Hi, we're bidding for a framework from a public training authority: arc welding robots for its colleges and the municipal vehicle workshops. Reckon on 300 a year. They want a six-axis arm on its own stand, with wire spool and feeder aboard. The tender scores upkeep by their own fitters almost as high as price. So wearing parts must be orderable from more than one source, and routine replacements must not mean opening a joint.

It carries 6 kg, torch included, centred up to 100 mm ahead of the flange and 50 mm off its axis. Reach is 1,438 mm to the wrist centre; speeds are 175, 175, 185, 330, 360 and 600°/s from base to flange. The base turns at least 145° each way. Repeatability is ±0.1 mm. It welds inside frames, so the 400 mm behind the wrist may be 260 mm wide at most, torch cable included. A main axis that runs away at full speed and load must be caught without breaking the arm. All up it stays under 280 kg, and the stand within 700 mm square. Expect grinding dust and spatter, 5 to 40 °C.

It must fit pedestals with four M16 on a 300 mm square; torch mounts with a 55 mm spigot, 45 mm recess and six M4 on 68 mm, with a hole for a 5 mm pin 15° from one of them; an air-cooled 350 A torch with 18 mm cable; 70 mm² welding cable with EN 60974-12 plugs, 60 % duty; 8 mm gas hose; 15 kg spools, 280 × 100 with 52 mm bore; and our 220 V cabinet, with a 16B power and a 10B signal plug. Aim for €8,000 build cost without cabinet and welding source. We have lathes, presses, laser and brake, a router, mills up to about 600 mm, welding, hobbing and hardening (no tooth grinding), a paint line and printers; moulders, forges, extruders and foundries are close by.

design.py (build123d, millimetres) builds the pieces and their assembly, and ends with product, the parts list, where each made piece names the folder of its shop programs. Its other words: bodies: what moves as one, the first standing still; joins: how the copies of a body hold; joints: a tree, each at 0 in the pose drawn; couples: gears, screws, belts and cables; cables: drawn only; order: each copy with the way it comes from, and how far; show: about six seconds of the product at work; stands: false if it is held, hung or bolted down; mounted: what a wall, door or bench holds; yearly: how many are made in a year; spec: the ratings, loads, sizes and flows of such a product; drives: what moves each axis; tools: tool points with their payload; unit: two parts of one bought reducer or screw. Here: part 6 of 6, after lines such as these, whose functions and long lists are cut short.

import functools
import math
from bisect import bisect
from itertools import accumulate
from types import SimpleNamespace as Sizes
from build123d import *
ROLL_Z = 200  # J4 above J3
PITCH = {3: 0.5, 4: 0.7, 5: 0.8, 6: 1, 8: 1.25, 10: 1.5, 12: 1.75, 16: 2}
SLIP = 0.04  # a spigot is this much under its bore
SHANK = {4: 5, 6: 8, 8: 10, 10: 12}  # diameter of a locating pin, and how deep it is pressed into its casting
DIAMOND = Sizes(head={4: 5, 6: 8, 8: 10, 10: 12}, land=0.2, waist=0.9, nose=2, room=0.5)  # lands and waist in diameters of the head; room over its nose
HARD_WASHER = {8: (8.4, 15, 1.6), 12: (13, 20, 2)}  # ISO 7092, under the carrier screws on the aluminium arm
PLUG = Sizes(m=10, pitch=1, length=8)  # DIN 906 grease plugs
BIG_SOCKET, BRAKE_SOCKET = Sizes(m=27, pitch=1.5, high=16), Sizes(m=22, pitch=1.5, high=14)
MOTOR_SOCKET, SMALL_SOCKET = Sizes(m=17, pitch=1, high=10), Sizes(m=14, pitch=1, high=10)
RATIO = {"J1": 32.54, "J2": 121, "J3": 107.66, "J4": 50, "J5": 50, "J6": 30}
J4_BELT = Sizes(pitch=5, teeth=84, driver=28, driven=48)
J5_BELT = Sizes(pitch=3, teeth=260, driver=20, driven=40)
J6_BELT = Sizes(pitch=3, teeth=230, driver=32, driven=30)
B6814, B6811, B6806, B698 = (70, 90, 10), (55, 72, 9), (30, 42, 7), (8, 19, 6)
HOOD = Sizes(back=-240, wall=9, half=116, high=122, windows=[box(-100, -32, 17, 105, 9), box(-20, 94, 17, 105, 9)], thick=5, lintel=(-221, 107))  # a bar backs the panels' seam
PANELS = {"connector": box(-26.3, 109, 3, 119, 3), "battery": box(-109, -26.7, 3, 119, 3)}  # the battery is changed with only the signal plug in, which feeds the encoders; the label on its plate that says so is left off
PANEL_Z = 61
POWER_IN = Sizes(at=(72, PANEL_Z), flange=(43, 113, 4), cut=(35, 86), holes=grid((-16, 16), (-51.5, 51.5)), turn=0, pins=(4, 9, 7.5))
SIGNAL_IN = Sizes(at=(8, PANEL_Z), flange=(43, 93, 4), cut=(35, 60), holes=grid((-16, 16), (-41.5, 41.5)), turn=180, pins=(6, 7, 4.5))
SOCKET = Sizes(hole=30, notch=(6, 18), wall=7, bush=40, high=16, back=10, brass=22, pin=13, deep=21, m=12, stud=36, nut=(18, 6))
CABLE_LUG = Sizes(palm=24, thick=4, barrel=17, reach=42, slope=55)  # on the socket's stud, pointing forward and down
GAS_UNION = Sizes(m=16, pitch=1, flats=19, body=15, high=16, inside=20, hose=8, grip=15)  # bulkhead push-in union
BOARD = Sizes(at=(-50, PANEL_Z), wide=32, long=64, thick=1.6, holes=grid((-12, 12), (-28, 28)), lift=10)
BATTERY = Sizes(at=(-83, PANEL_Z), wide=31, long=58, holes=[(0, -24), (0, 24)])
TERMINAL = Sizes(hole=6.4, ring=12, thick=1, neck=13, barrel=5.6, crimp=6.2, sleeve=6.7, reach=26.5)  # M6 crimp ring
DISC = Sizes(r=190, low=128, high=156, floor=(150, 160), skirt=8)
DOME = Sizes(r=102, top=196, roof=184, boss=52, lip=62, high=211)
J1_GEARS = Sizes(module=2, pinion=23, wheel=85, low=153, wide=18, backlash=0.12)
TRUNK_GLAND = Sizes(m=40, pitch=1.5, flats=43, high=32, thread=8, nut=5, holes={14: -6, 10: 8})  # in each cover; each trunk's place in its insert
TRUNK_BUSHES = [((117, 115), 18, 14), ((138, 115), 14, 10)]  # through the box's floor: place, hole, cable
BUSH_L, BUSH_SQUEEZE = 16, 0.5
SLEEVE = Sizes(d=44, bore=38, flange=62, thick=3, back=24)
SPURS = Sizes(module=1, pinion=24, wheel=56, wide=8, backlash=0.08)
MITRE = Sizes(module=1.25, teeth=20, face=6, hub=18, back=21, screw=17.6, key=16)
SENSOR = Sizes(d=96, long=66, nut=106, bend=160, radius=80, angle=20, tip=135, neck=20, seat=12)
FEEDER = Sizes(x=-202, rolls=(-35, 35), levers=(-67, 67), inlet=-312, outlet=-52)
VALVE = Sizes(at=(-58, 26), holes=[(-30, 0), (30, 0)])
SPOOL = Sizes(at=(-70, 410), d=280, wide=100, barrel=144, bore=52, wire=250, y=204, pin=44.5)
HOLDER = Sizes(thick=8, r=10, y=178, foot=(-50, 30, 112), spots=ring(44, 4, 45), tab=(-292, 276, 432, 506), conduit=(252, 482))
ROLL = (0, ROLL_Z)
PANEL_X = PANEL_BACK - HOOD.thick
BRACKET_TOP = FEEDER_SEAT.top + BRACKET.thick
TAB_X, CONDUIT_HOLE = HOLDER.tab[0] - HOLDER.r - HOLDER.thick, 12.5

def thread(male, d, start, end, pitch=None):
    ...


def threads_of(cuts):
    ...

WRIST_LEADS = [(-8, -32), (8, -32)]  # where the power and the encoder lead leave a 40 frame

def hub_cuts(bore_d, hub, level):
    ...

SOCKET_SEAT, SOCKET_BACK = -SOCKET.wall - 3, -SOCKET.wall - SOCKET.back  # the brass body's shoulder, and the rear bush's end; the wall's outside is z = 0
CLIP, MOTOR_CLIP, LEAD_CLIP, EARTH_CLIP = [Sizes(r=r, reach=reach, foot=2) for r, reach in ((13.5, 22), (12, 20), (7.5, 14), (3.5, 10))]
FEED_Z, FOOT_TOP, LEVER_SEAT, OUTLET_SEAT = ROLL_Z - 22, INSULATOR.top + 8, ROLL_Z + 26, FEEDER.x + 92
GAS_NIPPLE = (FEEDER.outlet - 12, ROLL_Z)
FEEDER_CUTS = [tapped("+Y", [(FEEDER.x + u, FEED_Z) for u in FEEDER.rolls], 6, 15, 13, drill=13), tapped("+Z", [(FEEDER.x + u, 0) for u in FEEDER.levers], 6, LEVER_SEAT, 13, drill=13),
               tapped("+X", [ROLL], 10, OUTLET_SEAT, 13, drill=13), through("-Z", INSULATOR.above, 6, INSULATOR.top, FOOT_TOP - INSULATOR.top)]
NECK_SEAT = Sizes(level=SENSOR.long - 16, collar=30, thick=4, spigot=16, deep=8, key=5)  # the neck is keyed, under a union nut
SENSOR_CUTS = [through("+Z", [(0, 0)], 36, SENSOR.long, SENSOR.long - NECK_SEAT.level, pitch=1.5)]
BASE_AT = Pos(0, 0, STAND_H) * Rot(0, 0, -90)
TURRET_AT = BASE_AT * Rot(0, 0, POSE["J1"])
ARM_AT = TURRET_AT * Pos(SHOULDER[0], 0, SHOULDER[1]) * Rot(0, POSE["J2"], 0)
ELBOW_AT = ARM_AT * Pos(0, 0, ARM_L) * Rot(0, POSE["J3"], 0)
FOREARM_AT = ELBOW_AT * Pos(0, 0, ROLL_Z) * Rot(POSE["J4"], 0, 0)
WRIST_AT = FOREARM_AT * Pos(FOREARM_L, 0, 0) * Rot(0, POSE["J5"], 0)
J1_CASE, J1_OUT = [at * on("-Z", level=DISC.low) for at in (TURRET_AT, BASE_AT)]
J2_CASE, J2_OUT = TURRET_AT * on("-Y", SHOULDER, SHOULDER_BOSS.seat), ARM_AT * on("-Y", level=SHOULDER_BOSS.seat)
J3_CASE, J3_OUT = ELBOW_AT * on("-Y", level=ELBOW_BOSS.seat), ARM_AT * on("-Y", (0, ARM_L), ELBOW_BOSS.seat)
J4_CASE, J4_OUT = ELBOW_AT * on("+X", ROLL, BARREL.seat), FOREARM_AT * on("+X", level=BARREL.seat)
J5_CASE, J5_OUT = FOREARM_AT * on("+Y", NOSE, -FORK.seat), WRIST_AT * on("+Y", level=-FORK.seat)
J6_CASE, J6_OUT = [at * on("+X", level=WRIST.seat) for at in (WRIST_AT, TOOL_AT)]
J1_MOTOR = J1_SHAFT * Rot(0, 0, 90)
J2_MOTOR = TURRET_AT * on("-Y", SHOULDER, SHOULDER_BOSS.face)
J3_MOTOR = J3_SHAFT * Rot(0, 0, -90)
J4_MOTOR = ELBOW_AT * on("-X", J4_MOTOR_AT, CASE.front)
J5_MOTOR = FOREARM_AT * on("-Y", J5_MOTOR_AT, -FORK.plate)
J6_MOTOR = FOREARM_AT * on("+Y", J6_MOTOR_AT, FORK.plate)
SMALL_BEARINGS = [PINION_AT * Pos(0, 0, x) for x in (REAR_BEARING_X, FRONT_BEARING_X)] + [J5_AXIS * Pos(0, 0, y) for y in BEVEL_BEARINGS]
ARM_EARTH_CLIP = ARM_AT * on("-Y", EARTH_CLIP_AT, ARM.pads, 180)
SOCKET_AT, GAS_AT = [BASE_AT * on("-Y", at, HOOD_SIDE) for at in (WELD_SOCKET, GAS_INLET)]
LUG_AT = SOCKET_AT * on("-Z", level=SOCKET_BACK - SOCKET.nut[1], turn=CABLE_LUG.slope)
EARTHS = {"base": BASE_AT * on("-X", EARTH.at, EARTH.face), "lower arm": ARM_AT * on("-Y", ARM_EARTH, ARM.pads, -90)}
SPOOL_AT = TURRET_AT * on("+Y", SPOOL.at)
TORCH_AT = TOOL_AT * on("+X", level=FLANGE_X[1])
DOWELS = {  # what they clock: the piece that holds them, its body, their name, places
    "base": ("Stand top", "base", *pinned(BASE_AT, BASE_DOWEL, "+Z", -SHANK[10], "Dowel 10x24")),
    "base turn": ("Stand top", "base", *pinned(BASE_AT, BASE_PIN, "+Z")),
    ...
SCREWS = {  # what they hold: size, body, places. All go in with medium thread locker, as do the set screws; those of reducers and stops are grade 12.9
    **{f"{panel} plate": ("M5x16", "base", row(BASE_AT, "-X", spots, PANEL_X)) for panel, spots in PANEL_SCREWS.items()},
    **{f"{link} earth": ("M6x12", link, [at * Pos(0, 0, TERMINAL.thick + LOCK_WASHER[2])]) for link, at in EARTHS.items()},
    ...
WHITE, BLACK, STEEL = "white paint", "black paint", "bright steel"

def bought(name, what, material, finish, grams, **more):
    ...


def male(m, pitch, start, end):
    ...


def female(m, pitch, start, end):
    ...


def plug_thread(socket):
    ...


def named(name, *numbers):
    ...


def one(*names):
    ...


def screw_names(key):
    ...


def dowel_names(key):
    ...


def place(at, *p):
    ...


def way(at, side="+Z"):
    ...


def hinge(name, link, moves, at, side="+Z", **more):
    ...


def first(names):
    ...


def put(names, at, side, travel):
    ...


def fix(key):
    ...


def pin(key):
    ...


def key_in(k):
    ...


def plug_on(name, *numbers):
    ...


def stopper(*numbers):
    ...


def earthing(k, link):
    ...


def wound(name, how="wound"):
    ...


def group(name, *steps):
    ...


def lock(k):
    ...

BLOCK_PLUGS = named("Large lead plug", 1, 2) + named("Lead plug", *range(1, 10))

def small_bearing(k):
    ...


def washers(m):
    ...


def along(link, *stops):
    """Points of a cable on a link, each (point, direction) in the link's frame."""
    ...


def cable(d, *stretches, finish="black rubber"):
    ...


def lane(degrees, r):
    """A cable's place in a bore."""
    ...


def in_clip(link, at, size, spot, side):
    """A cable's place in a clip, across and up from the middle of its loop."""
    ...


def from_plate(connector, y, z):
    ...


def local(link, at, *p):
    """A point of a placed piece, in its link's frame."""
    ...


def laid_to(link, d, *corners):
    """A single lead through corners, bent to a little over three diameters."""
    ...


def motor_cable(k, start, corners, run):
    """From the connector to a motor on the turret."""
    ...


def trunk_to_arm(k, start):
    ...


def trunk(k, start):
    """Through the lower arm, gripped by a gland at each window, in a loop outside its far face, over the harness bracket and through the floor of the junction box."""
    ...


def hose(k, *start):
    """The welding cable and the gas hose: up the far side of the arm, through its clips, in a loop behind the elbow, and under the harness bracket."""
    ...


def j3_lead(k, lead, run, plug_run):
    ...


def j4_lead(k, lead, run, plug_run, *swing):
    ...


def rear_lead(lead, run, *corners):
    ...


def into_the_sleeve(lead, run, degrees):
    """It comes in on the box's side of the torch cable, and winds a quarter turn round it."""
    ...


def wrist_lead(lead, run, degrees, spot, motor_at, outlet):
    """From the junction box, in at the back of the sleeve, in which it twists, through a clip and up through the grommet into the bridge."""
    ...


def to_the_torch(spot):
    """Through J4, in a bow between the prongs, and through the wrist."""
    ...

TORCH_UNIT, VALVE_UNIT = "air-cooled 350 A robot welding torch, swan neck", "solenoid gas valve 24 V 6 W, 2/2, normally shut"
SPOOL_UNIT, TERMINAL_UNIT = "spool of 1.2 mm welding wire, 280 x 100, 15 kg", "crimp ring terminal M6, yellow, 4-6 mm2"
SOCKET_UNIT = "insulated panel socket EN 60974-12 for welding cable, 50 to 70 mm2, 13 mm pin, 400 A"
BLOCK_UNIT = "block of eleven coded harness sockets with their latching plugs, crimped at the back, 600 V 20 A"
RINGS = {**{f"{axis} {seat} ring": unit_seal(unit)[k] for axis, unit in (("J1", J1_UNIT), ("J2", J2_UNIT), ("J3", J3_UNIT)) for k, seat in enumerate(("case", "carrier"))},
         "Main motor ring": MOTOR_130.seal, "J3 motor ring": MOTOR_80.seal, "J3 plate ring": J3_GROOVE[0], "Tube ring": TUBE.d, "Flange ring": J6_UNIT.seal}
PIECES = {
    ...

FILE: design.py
    **bought("J4 wave spring", "wave spring washer for a 72 bearing seat, 3.5 free, 150 N at 2", "spring steel", "spring steel", 4),
    **bought("J5 wave spring", "wave spring washer for a 42 bearing seat, 3 free, 60 N at 1.5", "spring steel", "spring steel", 1),
    **{f"{axis} belt": {"bought": f"timing belt round-tooth {b.pitch} mm, 9 wide, endless, {b.pitch * b.teeth} long, {b.teeth} teeth", "material": "rubber", "finish": "black rubber", "flexible": True}
       for axis, b in (("J4", J4_BELT), ("J5", J5_BELT), ("J6", J6_BELT))},
    **bought("Mitre gear", "zerol mitre gear, module 1.25, 20 teeth, bore 8, keyway 3, hardened and ground", "alloy steel", STEEL, 25, threads=threads_of(hub_cuts(B698[0], MITRE.hub, MITRE.screw))),  # a left and a right hand, drawn straight
    **bought("Shaft spacer", "ground spacer sleeve 8 x 11 x 5", "alloy steel", STEEL, 2), **bought("Pulley spacer", "ground spacer sleeve 8 x 11 x 2", "alloy steel", STEEL, 0.7),
    **bought("Bevel lip seal", "rotary shaft seal 8 x 16 x 7, type A, nbr", "rubber", "black rubber", 2),
    **bought("J1 lip seal", "rotary shaft seal 55 x 72 x 8, type A, nbr", "rubber", "black rubber", 26),
    **bought("J6 lip seal", "rotary shaft seal 40 x 52 x 7, type A, nbr", "rubber", "black rubber", 12),
    **bought("End cap", "sealing end cap 47 x 4, nbr on steel", "rubber", "black rubber", 12),
    **{name: {"bought": f"ORING {d}x2"} for name, d in RINGS.items()},
    **bought("Grease plug", "taper screw plug DIN906 M10x1, steel, hexagon socket 5", "steel", "blackened steel", 4, threads=male(PLUG.m, PLUG.pitch, 0, -PLUG.length)),
    **bought("Power plug", "angled circular plug M27, keyed, 4 poles, 500 V 23 A", "aluminium 6061", BLACK, 90, threads=plug_thread(BIG_SOCKET)),
    **bought("Brake plug", "angled circular plug M22, keyed, 2 poles, 250 V 10 A", "aluminium 6061", BLACK, 55, threads=plug_thread(BRAKE_SOCKET)),

    **bought("Motor plug", "angled circular plug M17, keyed, 6 poles and earth, 630 V 14 A", "PA6-GF30", "black plastic", 26, threads=plug_thread(MOTOR_SOCKET)),
    **bought("Small plug", "angled circular encoder plug M14, keyed, 7 poles, 60 V 3 A", "PA6-GF30", "black plastic", 18, threads=plug_thread(SMALL_SOCKET)),
    **bought("Harness connector", "heavy-duty bulkhead connector 16B, one lever, modular insert, 6 poles 40 A, 20 poles 16 A, 8 poles 10 A and earth, 400 V", "aluminium A380", "grey paint", 260),
    **bought("Signal connector", "heavy-duty bulkhead connector 10B, one lever, 42 poles and earth, 250 V 10 A", "aluminium A380", "grey paint", 190),
    **bought("Welding socket", SOCKET_UNIT, "brass", "brass", 70, threads=male(SOCKET.m, PITCH[SOCKET.m], SOCKET_SEAT - 3, -SOCKET.stud)), **bought("Socket bush", SOCKET_UNIT, "PA6-GF30", "black plastic", 25),
    **bought("Socket rear bush", "rear insulating bush of a 400 A panel socket, for a 30 mm hole", "PA6-GF30", "black plastic", 10),
    **bought("Socket nut", "thin brass nut M12, 18 across flats, 6 high", "brass", "brass", 9, threads=female(SOCKET.m, PITCH[SOCKET.m], 0, SOCKET.nut[1])),
    **bought("Cable lug", "tubular crimp lug 70 mm2, M12", "copper", "nickel", 45),
    **bought("Gas inlet", "bulkhead push-in union for 8 mm hose, M16x1", "brass", "nickel", 40, threads=male(GAS_UNION.m, GAS_UNION.pitch, 0, -GAS_UNION.inside)),
    **bought("Stop sleeve", "polyurethane buffer sleeve 24 x 40 x 30, 90 Shore A", "rubber", "black rubber", 29),
    **bought("Foam plug", "split duct plug of flame-retardant foam, 60 free for a 46 mm bore, 12 thick, pierced on fitting", "foam", "black rubber", 2),
    **bought("Inlet nut", "lock nut M12x1", "brass", "nickel", 4, threads=female(12, 1, 0, 4)),
    **bought("Battery pack", "encoder battery 3.6 V 2.4 Ah, two lithium thionyl cells in a holder, with lead and plug", "ABS", "blue plastic", 40),
    **bought("Earth terminal", TERMINAL_UNIT, "copper", "nickel", 2), **bought("Terminal sleeve", TERMINAL_UNIT, "PA6", "yellow plastic", 0.2),
    **bought("Lock washer", "ribbed lock washer M6, 6.4 x 10 x 0.7", "spring steel", "zinc steel", 0.3),
    **bought("Plug block", BLOCK_UNIT, "PA6", "white plastic", 70), **bought("Large lead plug", BLOCK_UNIT, "PA6", "white plastic", 4), **bought("Lead plug", BLOCK_UNIT, "PA6", "white plastic", 2),
    **bought("Entry grommet", "split cable entry grommet 24 x 42, for seven leads of 4 to 6 mm, with strain relief", "rubber", "black rubber", 10),
    **bought("Lead grommet", "split cable entry grommet 22 x 20, for leads of 8 and 6 mm, with strain relief", "rubber", "black rubber", 4),
    **{name: {"bought": f"cable sealing bush {d} x {hole} x {BUSH_L}", "material": "rubber", "finish": "black rubber"} for name, (_, hole, d) in zip(("Power bush", "Signal bush"), TRUNK_BUSHES)},
    **bought("Roof grommet", "split rubber grommet for a 30 mm hole, 6 mm wall, four leads of 5 mm", "rubber", "black rubber", 8, flexible=True),
    **bought("Trunk gland", "cable gland M40x1.5 with a two-hole insert for 14 and 10 mm, with strain relief", "brass", "nickel", 130, threads=male(TRUNK_GLAND.m, TRUNK_GLAND.pitch, 0, -TRUNK_GLAND.thread)),
    **bought("Gland nut", "lock nut M40x1.5", "brass", "nickel", 15, threads=female(TRUNK_GLAND.m, TRUNK_GLAND.pitch, 0, TRUNK_GLAND.nut)),
    **bought("Clip spacer", "spacer sleeve 5.3 x 10 x 17, zinc steel", "zinc steel", "zinc steel", 7),
    **{name: {"bought": f"cushioned loop clamp for a {2 * size.r - 3:g} mm bundle, M5, band 12", "material": "zinc steel", "finish": "zinc steel", "grams": grams}
       for name, size, grams in (("Hose clip", CLIP, 11), ("Motor clip", MOTOR_CLIP, 10), ("Lead clip", LEAD_CLIP, 6), ("Earth clip", EARTH_CLIP, 4))},
    **bought("Wire feeder", "four-roll robot wire feeder, 24 V 80 W disc motor with tachometer, 0.8 to 1.6 mm wire", "aluminium A380", "light grey paint", 3900, threads=threads_of(FEEDER_CUTS)),
    **bought("Feeder outlet", "power adapter for a torch cable, 350 A, M10", "brass", "brass", 200, threads=[thread(True, 10, (OUTLET_SEAT, *ROLL), (OUTLET_SEAT - 10, *ROLL))]),
    **bought("Feeder knob", "fluted retaining knob for a feed roll, M6 stud", "PA6", "black plastic", 15, threads=male(6, 1, 0, -10)),
    **bought("Feeder tensioner", "pressure handle for a wire feeder, M6 stud", "PA6", "black plastic", 20, threads=male(6, 1, 0, -10)),
    **bought("Gas valve", VALVE_UNIT, "brass", "brass", 90), **bought("Gas valve coil", VALVE_UNIT, "PA6", "black plastic", 90),
    **bought("Collision sensor", "insulated torch mount with collision switch 24 V and rotary power coupling, hollow", "aluminium 6061", "aluminium", 900, threads=threads_of(SENSOR_CUTS)),
    **bought("Torch neck", TORCH_UNIT, "brass", "nickel", 450), **bought("Gas nozzle", TORCH_UNIT, "copper", "copper", 80),
    **bought("Union nut", TORCH_UNIT, "brass", "nickel", 200, threads=male(36, 1.5, SENSOR.long, NECK_SEAT.level + NECK_SEAT.thick)),
    **bought("Conduit fitting", "insulating quick coupling for wire conduit, with ceramic eye, M12x1", "PA6-GF30", "black plastic", 20, threads=male(12, 1, 0, -14)),
    **bought("Spool reel", SPOOL_UNIT, "ABS", "black plastic", 700), **bought("Spool wire", SPOOL_UNIT, "steel", "copper", 15000),
    **bought("Pinion washer", "shaft end washer 8.4 x 30 x 5, hardened", "alloy steel", "blackened steel", 25),
    **bought("Retaining washer", "large or penny washer ISO7093 M3, 9 x 0.8, zinc steel", "zinc steel", "zinc steel", 0.4),
    **{f"Washer M{m}": {"bought": "small washer ISO7092 M{}, {} x {} x {}, 300 HV".format(m, *size), "material": "alloy steel", "finish": "blackened steel"} for m, size in HARD_WASHER.items()},
    **bought("Thrust washer", "plain washer 21 x 37 x 3, zinc steel", "zinc steel", "zinc steel", 17),
    "Base bolt": {"bought": "ISO4017 M16x45"}, "Base washer": {"bought": "ISO7089 M16"}, "Standoff": {"bought": "STANDOFF M3x10"}, "Pin nut": {"bought": "ISO7040 M6"},
    "Set screw": {"bought": "ISO4026 M4x5"}, "Port screw": {"bought": "ISO4026 M8x8"}, "Washer M6": {"bought": "ISO7089 M6"},
    "Dowel 10x24": {"bought": "ISO2338 10x24"},
    **{f"Diamond pin {d}": {"bought": f"diamond locating pin, hardened and ground, press-in shank {d} m6 x {SHANK[d]}, head {head - SLIP:g}", "material": "alloy steel", "finish": "ground steel"}
       for d, head in DIAMOND.head.items()},
    **{f"Screw {size}": {"bought": f"ISO4762 {size}"} for size, _, _ in SCREWS.values()},
}

BODIES = {
    "base": one("Base"),
    "turret": one("Turret", "J1 reducer case", "J1 case ring", "Bearing 6814 outer", "J1 lip seal", "J2 reducer case", "J2 case ring", "Stop pin", "Spool bracket", "Conduit fitting", "Spool guard", "Spool spindle",
                  "Friction washer", "Thrust washer", "Drag spring", "Tray cover", "Inlet nut", "Stop sleeve", "J1 wave spring", "Cable guide", "Foam plug")
              + [n for name in ("Main motor", "Main motor ring", "Thick stop pad", "Power plug", "Brake plug", "Small plug", "Thumb nut") for n in named(name, 1, 2)] + named("Grease plug", 1, 2, 3, 4)
              + named("Hose clip", 3, 4) + ["Motor clip-2"],
    "J1 input": one("J1 reducer input", "Centre gear", "Bearing 6814 inner"),
    "J1 rotor": one("Main motor shaft", "J1 pinion", "Pinion washer"),
    "J2 rotor": ["Main motor shaft-2", "J2 reducer input-1"],
    "spool": one("Spool hub", "Pin nut", "Spool reel", "Spool wire", "Hub nut"),
    "lower arm": one("Lower arm", "J2 reducer carrier", "J2 carrier ring", "J3 reducer carrier", "J3 carrier ring", "White stop block", "Stop block", "Earth clip") + named("Grease plug", 7, 8)
                 + [n for name in ("Arm cover", "Trunk gland", "Gland nut", "Hose clip") for n in named(name, 1, 2)] + washers(12) + washers(8) + ["Earth terminal-2", "Terminal sleeve-2", "Lock washer-2"],
    "elbow": one("Elbow housing", "J3 reducer case", "J3 case ring", "J3 motor plate", "J3 plate ring", "J3 motor", "J3 motor ring", "J4 reducer case", "Bearing 6811 outer", "J4 wave spring", "J4 motor", "J4 nut plate", "J4 belt",
                 "Rear plate", "Plug block", "Power bush", "Signal bush", "Box gasket", "Entry grommet", "Junction box", "Harness bracket", "Feeder bracket", "Feeder insulator", "Wire feeder", "Feeder outlet", "Gas valve", "Gas valve coil")
             + [n for name in ("Feeder knob", "Feeder tensioner", "Motor plug", "Lead grommet", "Stop pad") for n in named(name, 1, 2)] + BLOCK_PLUGS + named("Port screw", 1, 2, 3, 4, 5) + named("Small plug", 3, 4)
             + named("Grease plug", 5, 6) + named("Hose clip", 5, 6) + named("Washer M6", *range(1, 9)),
    "J3 rotor": one("J3 motor shaft", "J3 reducer input"),
    "J4 rotor": one("J4 motor shaft", "J4 motor pulley", "Set screw"),
    "J4 input": one("J4 reducer input", "J4 shaft", "Bearing 6811 inner", "J4 pulley", "Key") + ["Set screw-2"],
    "forearm": one("Forearm", "J4 reducer output", "Guide sleeve", "Near cover", "Far cover", "J5 motor", "J6 motor", "J5 belt", "J6 belt", "J5 reducer case", "Bearing holder", "Bearing 6806 outer", "J5 wave spring", "Lead clip")
               + one("Clip spacer", "Roof grommet") + named("Wrist motor plate", 1, 2) + named("Cover gasket", 1, 2) + named("Port screw", *range(6, 12)),
    "J5 rotor": one("J5 motor shaft", "Pulley 20T") + ["Set screw-3"],
    "J5 input": one("J5 reducer input", "J5 pulley") + ["Set screw-4"],
    "J6 rotor": one("J6 motor shaft", "J6 motor pulley") + ["Set screw-5"],
    "wrist": one("Wrist housing", "J5 reducer output", "Trunnion", "Bearing 6806 inner", "Bearing spacer", "End cap", "J6 lip seal", "Bevel lip seal", "J6 reducer case") + named("Bearing 698 outer", 1, 2, 3, 4) + named("Retaining washer", 1, 2)
             + named("Grease plug", 14, 15),
    "bevel shaft": ["Bevel shaft-1", "Mitre gear-2", "Shaft spacer-2", "Pulley spacer-1", "J6 pulley-1"] + named("Set screw", 6, 8) + named("Key", 3, 4) + named("Bearing 698 inner", 3, 4),
    "pinion shaft": one("Pinion shaft", "Mitre gear", "Shaft spacer") + ["Set screw-7", "Key-2"] + named("Bearing 698 inner", 1, 2),
    "J6 input": one("J6 reducer input", "Wrist gear"),
    "flange": one("Tool flange", "J6 reducer output", "Flange ring", "Collision sensor", "Torch neck", "Union nut", "Gas nozzle"),
}
for key, (_, link, _) in SCREWS.items():
    BODIES[link] += screw_names(key)
for key, (_, link, _, _) in DOWELS.items():
    BODIES[link] += dowel_names(key)


def round_a_corner(name, back):
    """In through the wrist's near bore, then forward onto the pinion shaft."""
    return {"put": one(name), "path": [[back * v for v in way(WRIST_AT, "-X")], [70 * v for v in way(WRIST_AT, "+Y")]]}


ORDER = [
    # the stand is welded, then coated
    first(named("Stand foot", 1, 2, 3, 4)), put(named("Stand leg", 1, 2, 3, 4), BASE_AT, "+Z", 20), put(named("Short rail", 1, 2) + named("Long rail", 1, 2), BASE_AT, "+Z", 80), put(one("Stand top"), BASE_AT, "+Z", 20), pin("base"), pin("base turn"),
    # J1
    group("J1 gearing", first(one("J1 reducer case", "J1 reducer carrier", "J1 reducer input")), put(one("Centre gear"), TURRET_AT, "+Z", 10), fix("centre gear"),
          put(one("Bearing 6814 inner", "Bearing 6814 outer"), TURRET_AT, "+Z", 15), wound("J1 case ring", "opened"), put(one("J1 carrier ring"), J1_OUT, "+Z", 10)),
    group("turret", first(one("Turret")), pin("J1 case"), pin("J2 case"), *[put(one(name), TURRET_AT, "-Z", 100) for name in ("Cable guide", "J1 lip seal", "J1 wave spring", "Stop pin", "Stop sleeve")],
          put(["@J1 gearing"], TURRET_AT, "-Z", 80), fix("J1 case"), put(named("Thick stop pad", 1, 2), TURRET_AT, "-Y", 30), *stopper(1, 2, 3, 4)),
    group("connector panel", first(one("Connector plate")), put(one("Harness connector", "Signal connector"), BASE_AT, "-X", 25), fix("connectors")),
    group("battery panel", first(one("Battery plate")), put(named("Standoff", 1, 2, 3, 4), BASE_AT, "-X", 12), put(one("Battery board", "Battery pack"), BASE_AT, "+X", 20), fix("board"), fix("battery")),
    group("tube", first(one("Cable tube")), put(one("Tube liner"), BASE_AT, "-Z", 170), put(one("Tube ring"), BASE_AT, "+Z", 160)),
    group("body", first(one("Base")), pin("J1 output"), *stopper(9, 10, 11, 12, 13), put(["@turret"], BASE_AT, "+Z", 70), fix("J1 carrier"), put(["@tube"], BASE_AT, "-Z", 220), fix("cable tube"), put(one("Foam plug"), TURRET_AT, "+Z", 25),
          put(named("Hose clip", 7, 8) + one("Motor clip"), BASE_AT, "-Z", 50), fix("base clips"), fix("base motor clip"), put(one("Gas inlet"), BASE_AT, "-Y", 25), put(one("Welding socket", "Socket bush"), BASE_AT, "-Y", 45),
          *[put([name], BASE_AT, "+Y", 32) for name in ("Socket rear bush-1", "Socket nut-1", "Cable lug-1", "Socket nut-2")], *earthing(1, "base"), put(one("Panel gasket"), BASE_AT, "-X", 10),
          *[step for panel in PANELS for step in (put([f"@{panel} panel"], BASE_AT, "-X", 40), fix(f"{panel} plate"))]),
    put(["@body"], BASE_AT, "+Z", 30), put(named("Base washer", 1, 2, 3, 4), BASE_AT, "+Z", 10), put(named("Base bolt", 1, 2, 3, 4), BASE_AT, "+Z", 50),
    put(one("Stand lid"), BASE_AT, "-Z", 20), fix("stand lid"),
    group("J1 drive", first(["Main motor-1", "Main motor shaft-1"]), put(one("Main motor ring"), J1_MOTOR, "+Z", 70), put(one("J1 pinion"), J1_MOTOR, "+Z", 60), put(one("Pinion washer"), J1_MOTOR, "+Z", 10), fix("J1 pinion")),
    put(["@J1 drive"], TURRET_AT, "+Z", 130), fix("J1 motor"), put(named("Hose clip", 3, 4), TURRET_AT, "+Z", 20), fix("turret clips"),
    put(["Motor clip-2"], TURRET_AT, "+Z", 20), fix("turret motor clip"), put(one("Tray cover"), TURRET_AT, "-X", 80), fix("tray cover"),
    # J2 and the lower arm
    group("J2 gearing", first(one("J2 reducer case", "J2 reducer carrier", "J2 reducer input")), wound("J2 case ring", "opened"), put(one("J2 carrier ring"), J2_OUT, "+Z", 10)),
    put(["@J2 gearing"], TURRET_AT, "-Y", 90), fix("J2 case"),
    group("J2 drive", first(["Main motor-2", "Main motor shaft-2"]), put(["Main motor ring-2"], J2_MOTOR, "+Z", 70)), put(["@J2 drive"], TURRET_AT, "+Y", 70), fix("J2 motor"), fix("J2 input"),
    *plug_on("Power plug", 1, 2), *plug_on("Brake plug", 1, 2), *plug_on("Small plug", 1, 2),
    *[group(f"arm cover {k}", first(named("Arm cover", k)), put(named("Trunk gland", k), ARM_AT, "-Y", 12), put(named("Gland nut", k), ARM_AT, "+Y", 10)) for k in (1, 2)],
    group("lower arm", first(one("Lower arm")), pin("J2 output"), pin("J3 output"), *earthing(2, "lower arm"), put(one("White stop block", "Stop block"), ARM_AT, "+Y", 20), fix("J2 stop"), fix("J3 stop"), fix("brace"),
          *[put([f"@arm cover {k}"], ARM_AT, "-Y", 20) for k in (1, 2)], fix("arm covers"), put(named("Hose clip", 1, 2) + one("Earth clip"), ARM_AT, "-Y", 20), fix("lower arm clips"), fix("earth clip"), *stopper(7, 8)),
    put(["@lower arm"], ARM_AT, "-Y", 50), put(washers(12), ARM_AT, "-Y", 50), fix("J2 carrier"),
    # the elbow, with J3 and J4
    group("J3 gearing", first(one("J3 reducer case", "J3 reducer carrier", "J3 reducer input")), wound("J3 case ring", "opened"), put(one("J3 carrier ring"), J3_OUT, "+Z", 10)),
    group("J3 plate", first(one("J3 motor plate")), wound("J3 plate ring", "opened")),
    group("box", first(one("Junction box")), put(one("Entry grommet") + named("Lead grommet", 1, 2), ELBOW_AT, "-Y", 50)),
    group("J3 drive", first(one("J3 motor", "J3 motor shaft")), put(one("J3 motor ring"), J3_MOTOR, "+Z", 45)),
    group("J4 gearing", first(one("J4 reducer case", "J4 reducer output", "J4 reducer input")), put(one("J4 shaft"), ELBOW_AT, "-X", 10), fix("J4 shaft"),
          put(one("Bearing 6811 inner", "Bearing 6811 outer"), ELBOW_AT, "-X", 70), key_in(1)),
    group("elbow", first(one("Elbow housing")), pin("J3 case"), pin("J4 case"), put(named("Stop pad", 1, 2), ELBOW_AT, "-Y", 30),
          put(["@J3 gearing"], ELBOW_AT, "-Y", 110), fix("J3 case"), put(["@J3 plate"], ELBOW_AT, "+Y", 20), fix("J3 plate"), *stopper(5, 6),
          put(["@J3 drive"], ELBOW_AT, "+Y", 45), fix("J3 motor"), fix("J3 input"),
          put(one("J4 wave spring"), ELBOW_AT, "+X", 130), put(["@J4 gearing"], ELBOW_AT, "+X", 180), fix("J4 case"), put(one("J4 pulley"), ELBOW_AT, "-X", 50), lock(2),
          put(one("J4 motor", "J4 motor shaft"), ELBOW_AT, "+X", 40), put(one("J4 nut plate"), ELBOW_AT, "-X", 55), fix("J4 motor"), put(one("J4 motor pulley"), ELBOW_AT, "-X", 50), lock(1), wound("J4 belt"),
          put(named("Port screw", 1, 2, 3, 4, 5), ELBOW_AT, "+Y", 40), put(one("Rear plate"), ELBOW_AT, "-X", 20), fix("rear plate"),
          put(one("Harness bracket"), ELBOW_AT, "-Y", 40), fix("harness bracket"), put(["Hose clip-5"], ELBOW_AT, "+Z", 20), fix("trunk clip"), put(["Hose clip-6"], ELBOW_AT, "-Z", 20), fix("hose clip"),
          put(one("Power bush", "Signal bush"), ELBOW_AT, "+Y", 50), put(one("Plug block") + BLOCK_PLUGS, ELBOW_AT, "+Y", 40), fix("plug block"), put(one("Box gasket"), ELBOW_AT, "+Y", 30),
          put(["@box"], ELBOW_AT, "+Y", 60), fix("junction box"), *plug_on("Motor plug", 1, 2), *plug_on("Small plug", 3, 4)),
    put(["@elbow"], ELBOW_AT, "+Y", 50), put(washers(8), ARM_AT, "-Y", 50), fix("J3 carrier"),
    # the forearm and the wrist; the faces of the J5 output, the trunnion and the J6 case get liquid gasket, which is not drawn
    group("fork", first(one("Forearm")), pin("J4 output"), pin("J5 case"), put(named("Port screw", 6, 7, 8), FOREARM_AT, "+Y", 35), put(named("Port screw", 9, 10, 11), FOREARM_AT, "-Y", 35)),
    put(one("Guide sleeve"), FOREARM_AT, "+X", 235), put(["@fork"], FOREARM_AT, "+X", 40), fix("J4 output"),
    *[put(one(name), FOREARM_AT, "-Z", 100) for name in ("Roof grommet", "Clip spacer", "Lead clip")], fix("lead clip"),
    group("J5 gearing", first(one("J5 reducer case", "J5 reducer output", "J5 reducer input")), put(one("J5 pulley"), FOREARM_AT, "-Y", 25), lock(4)),
    group("wrist", first(one("Wrist housing")), pin("J5 output"), pin("J6 case"), *stopper(14, 15), put(small_bearing(1), WRIST_AT, "+X", 80), put(one("Bearing spacer"), WRIST_AT, "+X", 75), put(small_bearing(2), WRIST_AT, "+X", 45),
          put(named("Retaining washer", 1, 2), WRIST_AT, "+X", 40), fix("retainers"), put(one("J6 lip seal"), WRIST_AT, "+X", 45)),
    put(["@wrist"], FOREARM_AT, "+X", 140), put(["@J5 gearing"], FOREARM_AT, "-Y", 60), fix("J5 case"), fix("J5 output"), put(one("End cap"), WRIST_AT, "+Y", 80),
    put(one("Pinion shaft"), WRIST_AT, "+X", 100), round_a_corner("Shaft spacer", 17.5), key_in(2), round_a_corner("Mitre gear", 12.5), lock(7),
    group("bevel pinion", first(one("Bevel shaft")), key_in(3), put(["Mitre gear-2"], WRIST_AT, "-Y", 20), lock(8), put(["Shaft spacer-2"], WRIST_AT, "+Y", 55)),
    group("trunnion", first(one("Trunnion")), put(one("Bevel lip seal"), WRIST_AT, "-Y", 35), put(small_bearing(3), WRIST_AT, "-Y", 25), put(small_bearing(4), WRIST_AT, "+Y", 12), put(["@bevel pinion"], WRIST_AT, "-Y", 60),
          put(one("Bearing 6806 inner", "Bearing 6806 outer"), WRIST_AT, "+Y", 40), put(one("Pulley spacer"), WRIST_AT, "+Y", 30), key_in(4), put(one("J6 pulley"), WRIST_AT, "+Y", 25), lock(6)),
    group("holder", first(one("Bearing holder")), put(one("J5 wave spring"), WRIST_AT, "-Y", 20)),
    put(["@trunnion"], WRIST_AT, "+Y", 50), fix("trunnion"), put(["@holder"], WRIST_AT, "+Y", 45), fix("bearing holder"),
    group("J6 gearing", first(one("J6 reducer case", "J6 reducer output", "J6 reducer input")), put(one("Wrist gear"), WRIST_AT, "-X", 10), fix("wrist gear")),
    group("flange", first(one("Tool flange")), pin("J6 output"), pin("sensor")),
    put(["@J6 gearing"], WRIST_AT, "+X", 35), fix("J6 case"), put(one("Flange ring"), WRIST_AT, "+X", 10), put(["@flange"], WRIST_AT, "+X", 90), fix("tool flange"),
    group("J5 drive", first(one("J5 motor", "J5 motor shaft")), put(["Wrist motor plate-1"], J5_MOTOR, "+Z", 30), fix("J5 motor"), put(["Pulley 20T-1"], J5_MOTOR, "+Z", 25), lock(3)),
    group("J6 drive", first(one("J6 motor", "J6 motor shaft")), put(["Wrist motor plate-2"], J6_MOTOR, "+Z", 30), fix("J6 motor"), put(one("J6 motor pulley"), J6_MOTOR, "+Z", 25), lock(5)),
    put(["@J5 drive"], J5_MOTOR, "+Z", 140), wound("J5 belt"), fix("J5 plate"), put(["@J6 drive"], J6_MOTOR, "+Z", 140), wound("J6 belt"), fix("J6 plate"),
    put(["Cover gasket-1"], FOREARM_AT, "+Y", 25), put(one("Near cover"), FOREARM_AT, "+Y", 25), fix("near cover"),
    put(["Cover gasket-2"], FOREARM_AT, "-Y", 25), put(one("Far cover"), FOREARM_AT, "-Y", 25), fix("far cover"),
    # the welding gear
    put(one("Collision sensor"), TORCH_AT, "+Z", 15), fix("sensor"), put(one("Torch neck", "Union nut", "Gas nozzle"), TORCH_AT, "+Z", 30),
    put(one("Feeder bracket"), ELBOW_AT, "+Z", 30), fix("feeder bracket"), put(one("Gas valve", "Gas valve coil"), ELBOW_AT, "+Z", 30), fix("valve"),
    put(one("Feeder insulator"), ELBOW_AT, "+Z", 30), put(named("Washer M6", 1, 2, 3, 4), ELBOW_AT, "+Z", 20), fix("insulator"),
    put(one("Wire feeder"), ELBOW_AT, "+Z", 30), put(named("Washer M6", 5, 6, 7, 8), ELBOW_AT, "-Z", 25), fix("feeder"),
    put(one("Feeder outlet"), ELBOW_AT, "+X", 14), put(named("Feeder knob", 1, 2), ELBOW_AT, "+Y", 14), put(named("Feeder tensioner", 1, 2), ELBOW_AT, "+Z", 14),
    group("spool holder", first(one("Spool bracket")), put(one("Conduit fitting"), TURRET_AT, "-X", 18), put(one("Inlet nut"), TURRET_AT, "+X", 10), put(one("Spool spindle"), SPOOL_AT, "+Z", 40), fix("spindle")),
    put(["@spool holder"], TURRET_AT, "+Y", 100), fix("spool bracket"),
    group("hub", first(one("Spool hub")), fix("drive pin"), put(one("Pin nut"), SPOOL_AT, "-Z", 14)),
    put(one("Friction washer"), SPOOL_AT, "+Z", 130), put(["@hub"], SPOOL_AT, "+Z", 130), put(one("Thrust washer"), SPOOL_AT, "+Z", 30), put(one("Drag spring"), SPOOL_AT, "+Z", 30), put(one("Thumb nut"), SPOOL_AT, "+Z", 24),
    put(one("Spool reel", "Spool wire"), SPOOL_AT, "+Z", 140), put(one("Hub nut"), SPOOL_AT, "+Z", 40), put(one("Spool guard"), SPOOL_AT, "+Z", 55), put(["Thumb nut-2"], SPOOL_AT, "+Z", 12),
]


def to_earth(link):
    return [[link, place(EARTHS[link], x, 0, TERMINAL.barrel / 2), way(EARTHS[link], "-X")] for x in (TERMINAL.reach + 4, TERMINAL.reach)]


CABLES = [  # between the clips they are tied into bundles in braided sleeves, which are not drawn
    # J1 and J2: power, brake, encoder
    motor_cable(0, from_plate(POWER_IN, -8, -30), [124, (-120, 124, 278)], 70),
    motor_cable(1, from_plate(POWER_IN, -8, -39), [112, (-40, 112, 347)], 70),
    motor_cable(2, from_plate(SIGNAL_IN, 8, -24) + along("base", ((-165, 30, 16), (1, 0.35, 0))), [106, (-10, 96, 410)], 70),
    motor_cable(3, from_plate(POWER_IN, 8, -30), [150], 88),
    motor_cable(4, from_plate(POWER_IN, 8, -39), [108], 115),
    motor_cable(5, from_plate(SIGNAL_IN, 8, -14) + along("base", ((-170, 52, 14), (1, 0.85, 0))), [112, (40, 130, 480)], 50),
    # the trunks to the junction box: power, signals
    trunk(0, from_plate(POWER_IN, -8, -9)),
    trunk(1, from_plate(SIGNAL_IN, -6, -14)),
    # J3 and J4: power with brake, encoder
    j3_lead(0, "J3 power", 30, 28), j3_lead(1, "J3 encoder", 24, 50),
    j4_lead(0, "J4 power", 12, 26, (270, 116, 104)), j4_lead(1, "J4 encoder", 10, 42, (234, 52, 104)),
    # J5 and J6: power with brake, encoder
    wrist_lead("J5 power", 44, 145, (-2.5, 2.5), J5_MOTOR, WRIST_LEADS[0]), wrist_lead("J5 encoder", 36, 108, (-2.5, -2.5), J5_MOTOR, WRIST_LEADS[1]),
    wrist_lead("J6 power", 66, 72, (2.5, -2.5), J6_MOTOR, WRIST_LEADS[0]), wrist_lead("J6 encoder", 72, 35, (2.5, 2.5), J6_MOTOR, WRIST_LEADS[1]),
    # the feeder's motor with its tachometer, the gas valve, the collision switch
    cable(6, rear_lead("feeder", 30, (12, -18, 120), (-110, -46, FEED_Z - 28), (FEEDER.x + 50, -46, FEED_Z - 12))),
    cable(4, rear_lead("valve", 74, (VALVE.at[0], 80, 140), (VALVE.at[0], VALVE.at[1] + 12, 140))),
    cable(4, into_the_sleeve("switch", 66, -30), to_the_torch(lane(-30, 14))),
    # the battery, through its board to the signal connector
    cable(3, laid_to("base", 3, *[(HOOD.back + x, BATTERY.at[0] + 7, PANEL_Z + 16) for x in (17, 30)], *[(x, BOARD.at[0], PANEL_Z + 20) for x in (HOOD.back + 30, PANEL_X + BOARD.lift + 2)])),
    cable(5, laid_to("base", 5, *[(x, BOARD.at[0], PANEL_Z) for x in (PANEL_X + BOARD.lift + 2, HOOD.back + 32)], *[(HOOD.back + x, SIGNAL_IN.at[0] - 6, PANEL_Z + 8) for x in (32, 13)])),
    # protective earth, 4 mm2, green and yellow: to the base, and beside the trunks to the lower arm
    cable(4, from_plate(POWER_IN, -8, 36), along("base", ((HOOD.back + 54, 62, 80), (0.6, -0.5, -0.6))), to_earth("base"), finish="green rubber"),
    cable(4, trunk_to_arm(2, from_plate(POWER_IN, -8, -22)), along("lower arm", ((-47, -196, 26), (-0.4, 0.8, 0.5))), in_clip("lower arm", ARM_EARTH_CLIP * Pos(0, 5), EARTH_CLIP, (0, 0), "-Y"), to_earth("lower arm"),
          finish="green rubber"),
    # welding current, gas and wire
    cable(16, hose(0, *[local("base", LUG_AT, CABLE_LUG.reach + x, 0, CABLE_LUG.thick / 2) for x in (0, 28)], (-110, -86, 30.5)),
          along("elbow", ((113, -113, 75), "+Y"), ((95, -69, 87), (-0.65, 0.6, 0.4)), ((60, -55, 112), (-0.8, 0.05, 0.6)), ((0, -61, 146), (-0.9, 0, 0.45)), ((-45, -64, 178), (-0.7, 0.15, 0.45)),
                ((OUTLET_SEAT + 24, -24, ROLL_Z), (-0.35, 1, 0.1)))),
    cable(8, hose(1, *[local("base", GAS_AT, 0, 0, -GAS_UNION.inside - z) for z in (0, 34)], (-120, -72, 32)),
          along("elbow", ((125, -100, 82), "+Y"), ((100, -46, 84), (-0.85, 0.4, 0.35)), ((62, -42, 114), (-0.85, 0, 0.5)), ((-40, -36, 130), "-X"), ((-96, -37, 134), (-1, 0.4, -0.1)), ((-118, -8, 122), (0, 0.8, -0.3)),
                ((VALVE.at[0] - 24, VALVE.at[1], BRACKET_TOP + 21), "+X")), finish="light blue rubber"),
    cable(8, laid_to("elbow", 8, *[(VALVE.at[0] + x, VALVE.at[1], BRACKET_TOP + 21) for x in (24, 65)], (-26, 62, 176), *[(GAS_NIPPLE[0], y, GAS_NIPPLE[1]) for y in (40, 16)])),
    cable(18, along("elbow", ((FEEDER.outlet, 0, ROLL_Z), "+X"), ((SLEEVE.back, 0, ROLL_Z), "+X")), to_the_torch((0, 0))),
    cable(1.2, along("turret", ((-101, HOLDER.conduit[0], 531), (-1, 0, -0.26)), ((TAB_X + 14, *HOLDER.conduit), "-X")), finish="copper"),
    cable(12, along("turret", ((TAB_X - 34, *HOLDER.conduit), "-X"), ((-660, 236, 440), "-X"), ((-930, 170, 780), "+Z")), along("elbow", ((-780, 60, -20), (0.2, -0.15, 1)), ((FEEDER.inlet, 0, ROLL_Z), "+X"))),
]

product = {
    "name": "Six-axis arc welding robot, 6 kg, 1438 mm",
    "yearly": 300,
    "pieces": PIECES,
    "bodies": BODIES,
    "joins": [
        # MAG fillet welds
        *[[f"Stand leg-{k}", other, "weld"] for k in (1, 2, 3, 4) for other in (f"Stand foot-{k}", "Stand top-1")],
        *[[rail, f"Stand leg-{k}", "weld"] for rail, legs in (("Short rail-1", (1, 2)), ("Short rail-2", (3, 4)), ("Long rail-1", (1, 4)), ("Long rail-2", (2, 3))) for k in legs],
        *[[f"{pad}-{k}", casting, "glue"] for pad, casting in (("Thick stop pad", "Turret-1"), ("Stop pad", "Elbow housing-1")) for k in (1, 2)],
        ["Stop sleeve-1", "Stop pin-1", "press"], ["Tube liner-1", "Cable tube-1", "press"], ["Cable guide-1", "Turret-1", "press"], ["Foam plug-1", "Cable guide-1", "press"],
        *[[name, f"{holder}-1", "press"] for key, (holder, _, _, _) in DOWELS.items() for name in dowel_names(key)],
        *[[bush, "Elbow housing-1", "press"] for bush in one("Power bush", "Signal bush")],
        *[[standoff, "Battery plate-1", "press"] for standoff in named("Standoff", 1, 2, 3, 4)],
        ["Roof grommet-1", "Forearm-1", "snap"], ["Tube liner-1", "Cable tube-1", "snap"],
        ["J1 lip seal-1", "Turret-1", "press"], ["J6 lip seal-1", "Wrist housing-1", "press"], ["Bevel lip seal-1", "Trunnion-1", "press"], ["End cap-1", "Wrist housing-1", "press"],
        ["Bearing 6814 inner-1", "Centre gear-1", "press"], ["Bearing 6811 inner-1", "J4 shaft-1", "press"],
        ["Bearing 6806 inner-1", "Trunnion-1", "press"],
        *[[f"Bearing 698 outer-{k}", seat, "press"] for seat, pair in (("Wrist housing-1", (1, 2)), ("Trunnion-1", (3, 4))) for k in pair],
    ],
    "joints": [
        hinge("J1", "base", "turret", TURRET_AT * Pos(0, 0, DISC.low)), hinge("J2", "turret", "lower arm", ARM_AT, "+Y"), hinge("J3", "lower arm", "elbow", ELBOW_AT, "+Y"),
        hinge("J4", "elbow", "forearm", J4_CASE), hinge("J5", "forearm", "wrist", WRIST_AT, "+Y"), hinge("J6", "wrist", "flange", J6_CASE),
        hinge("J1 input", "turret", "J1 input", TURRET_AT * Pos(0, 0, DOME.roof)), hinge("J1 rotor", "turret", "J1 rotor", J1_MOTOR, "-Z"),
        hinge("J2 rotor", "turret", "J2 rotor", J2_MOTOR, "-Z"), hinge("J3 rotor", "elbow", "J3 rotor", J3_MOTOR, "-Z"),
        hinge("J4 input", "elbow", "J4 input", J4_CASE), hinge("J4 rotor", "elbow", "J4 rotor", J4_MOTOR, "-Z"),
        hinge("J5 input", "forearm", "J5 input", J5_CASE), hinge("J5 rotor", "forearm", "J5 rotor", J5_MOTOR, "-Z"),
        hinge("J6 input", "wrist", "J6 input", J6_CASE), hinge("pinion shaft", "wrist", "pinion shaft", SMALL_BEARINGS[1]),
        hinge("bevel shaft", "wrist", "bevel shaft", SMALL_BEARINGS[2]), hinge("J6 rotor", "forearm", "J6 rotor", J6_MOTOR),
        hinge("spool", "turret", "spool", SPOOL_AT * Pos(0, 0, SPOOL.y), holds_by=["Friction washer-1", "Spool hub-1"]),
    ],

    "couples": [
        {"follows": "J1 input", "drive": "J1", "ratio": -RATIO["J1"], "between": one("J1 reducer input", "J1 reducer carrier"), "unit": True},
        {"follows": "J1 rotor", "drive": "J1 input", "ratio": -J1_GEARS.wheel / J1_GEARS.pinion, "between": one("J1 pinion", "Centre gear")},
        {"follows": "J2 rotor", "drive": "J2", "ratio": RATIO["J2"], "between": one("J2 reducer input", "J2 reducer carrier"), "unit": True},
        {"follows": "J3 rotor", "drive": "J3", "ratio": -RATIO["J3"], "between": one("J3 reducer input", "J3 reducer carrier"), "unit": True},
        *[{"follows": f"{axis} input", "drive": axis, "ratio": -RATIO[axis], "between": one(f"{axis} reducer input", f"{axis} reducer output"), "unit": True} for axis in ("J4", "J5", "J6")],
        {"follows": "J4 rotor", "drive": "J4 input", "between": one("J4 motor pulley", "J4 pulley"), "belt": "J4 belt-1"},
        {"follows": "J5 rotor", "drive": "J5 input", "between": one("Pulley 20T", "J5 pulley"), "belt": "J5 belt-1"},
        {"follows": "pinion shaft", "drive": "J6 input", "ratio": -SPURS.wheel / SPURS.pinion, "between": one("Pinion shaft", "Wrist gear")},
        {"follows": "bevel shaft", "drive": "pinion shaft", "ratio": -1, "between": named("Mitre gear", 2, 1)},
        # This belt crosses J5, so J5 also turns the J6 motor by 30/32 of its own angle, which the controller adds
        {"follows": "J6 rotor", "drive": "bevel shaft", "between": one("J6 motor pulley", "J6 pulley"), "belt": "J6 belt-1"},
    ],
    "drives": [  # the lesser of the reducer's rating and the motor's torque through the gearing, less its losses
        {"joint": "J1", "by": ["Main motor-1", "Main motor shaft-1"], "rated": 490, "peak": 1225, "speed": 175, "brake": True},
        {"joint": "J2", "by": ["Main motor-2", "Main motor shaft-2"], "rated": 580, "peak": 1500, "speed": 175, "brake": True},
        {"joint": "J3", "by": one("J3 motor", "J3 motor shaft"), "rated": 206, "peak": 612, "speed": 185, "brake": True},
        {"joint": "J4", "by": one("J4 motor", "J4 motor shaft"), "rated": 74, "peak": 216, "speed": 330, "brake": True},
        {"joint": "J5", "by": one("J5 motor", "J5 motor shaft"), "rated": 25, "peak": 56, "speed": 360, "brake": True},
        {"joint": "J6", "by": one("J6 motor", "J6 motor shaft"), "rated": 11, "peak": 23, "speed": 600, "brake": True, "with": "J5"},
    ],
    "tools": [{"on": "Tool flange-1", "at": place(TORCH_AT, 0, 0, 0), "payload_kg": 6}],
    # The cabinet, with the drivers, contactors, fuses and stop buttons, is left out; its cables end at the connector plate.
    # Rails: 310 V DC link from 220 V single phase, 25 A breaker, through the contactor that the stop buttons open (the brakes drop with it);
    #   24 V 4 A, fused, for the brakes and the collision switch; 5 V 1 A for the encoders, backed by the 3.6 V battery through the fuse and diode of its board;
    #   350 A at 60 % duty for the arc, and 24 V 5 A, fused, for feeder and valve, from the welding source.
    # Power connector: J1 and J2 phases on the six 40 A poles; J3 to J6 phases, their brakes on the twenty 16 A poles; J1 and J2 brakes, feeder and valve on the eight 10 A poles.
    # Signal connector: six encoders with six poles each, the tachometer and the collision switch with two each: 40 of 42.
    # Earth: 4 mm2 from the power connector to a screw of its own in the base, and another to one in the lower arm; a core in each motor's power cable earths that motor and its link.
    # J1, J2: motor 8 A, 21 A peak (30 A driver, 4 x 1.5 mm2, d 9); brake 0.9 A (relay output, d 5); encoder (serial input, d 6): each its own cable.
    # J3 4.4 A, 13 A peak, and J4 2.8 A, 8 A peak (20 A drivers), J5 and J6 1.8 A, 5.5 A peak (10 A drivers), and their brakes (relay outputs): power trunk d 14, then leads d 8, 8, 5, 5.
    # Their encoders (serial inputs): signal trunk d 10, then leads d 6, 6, 5, 5. Feeder motor 3.5 A and gas valve 0.25 A (d 4): outputs of the welding source, by the power trunk;
    #   the tachometer, an input of that source, comes by the signal trunk and shares the feeder's lead (d 6).
    # Collision switch (d 4): an input of the stop circuit, by the signal trunk. Welding cable 70 mm2, d 16, to the feeder's outlet, torch cable d 18 on to the torch; the work's clamp returns the current. No fans.
    "cables": CABLES,
    "order": ORDER,
    "show": [
        {"move": {"J2": -8, "J3": -22, "J5": 20}, "seconds": 0.8},
        {"move": {"J1": 60, "J2": 10, "J3": -25, "J4": -60, "J5": -10, "J6": 180}, "seconds": 1.4},
        {"move": {"J1": 60, "J2": 48, "J3": -20, "J4": -10, "J5": 5, "J6": 360}, "seconds": 1.2},
        {"move": {"J1": 25, "J2": 48, "J3": -20, "J4": 15, "J5": 5, "J6": 300, "spool": 120}, "seconds": 1.8, "steady": True},
        {"move": {"J1": 0, "J2": 0, "J3": 0, "J4": 0, "J5": 0, "J6": 0}, "seconds": 1.3},
    ],
    "stands": False,
    "mounted": named("Stand foot", 1, 2, 3, 4),  # by four M16 floor anchors, which are not drawn
    "spec": {
        "grams": 244000,
        "loads": [{"on": "Feeder bracket-1", "newtons": 150}, {"on": "Spool hub-1", "newtons": 200}, {"on": "Tool flange-1", "newtons": 60}],
        "mates": [["Elbow housing-1", "M12"]],  # the eye bolt
    },
}
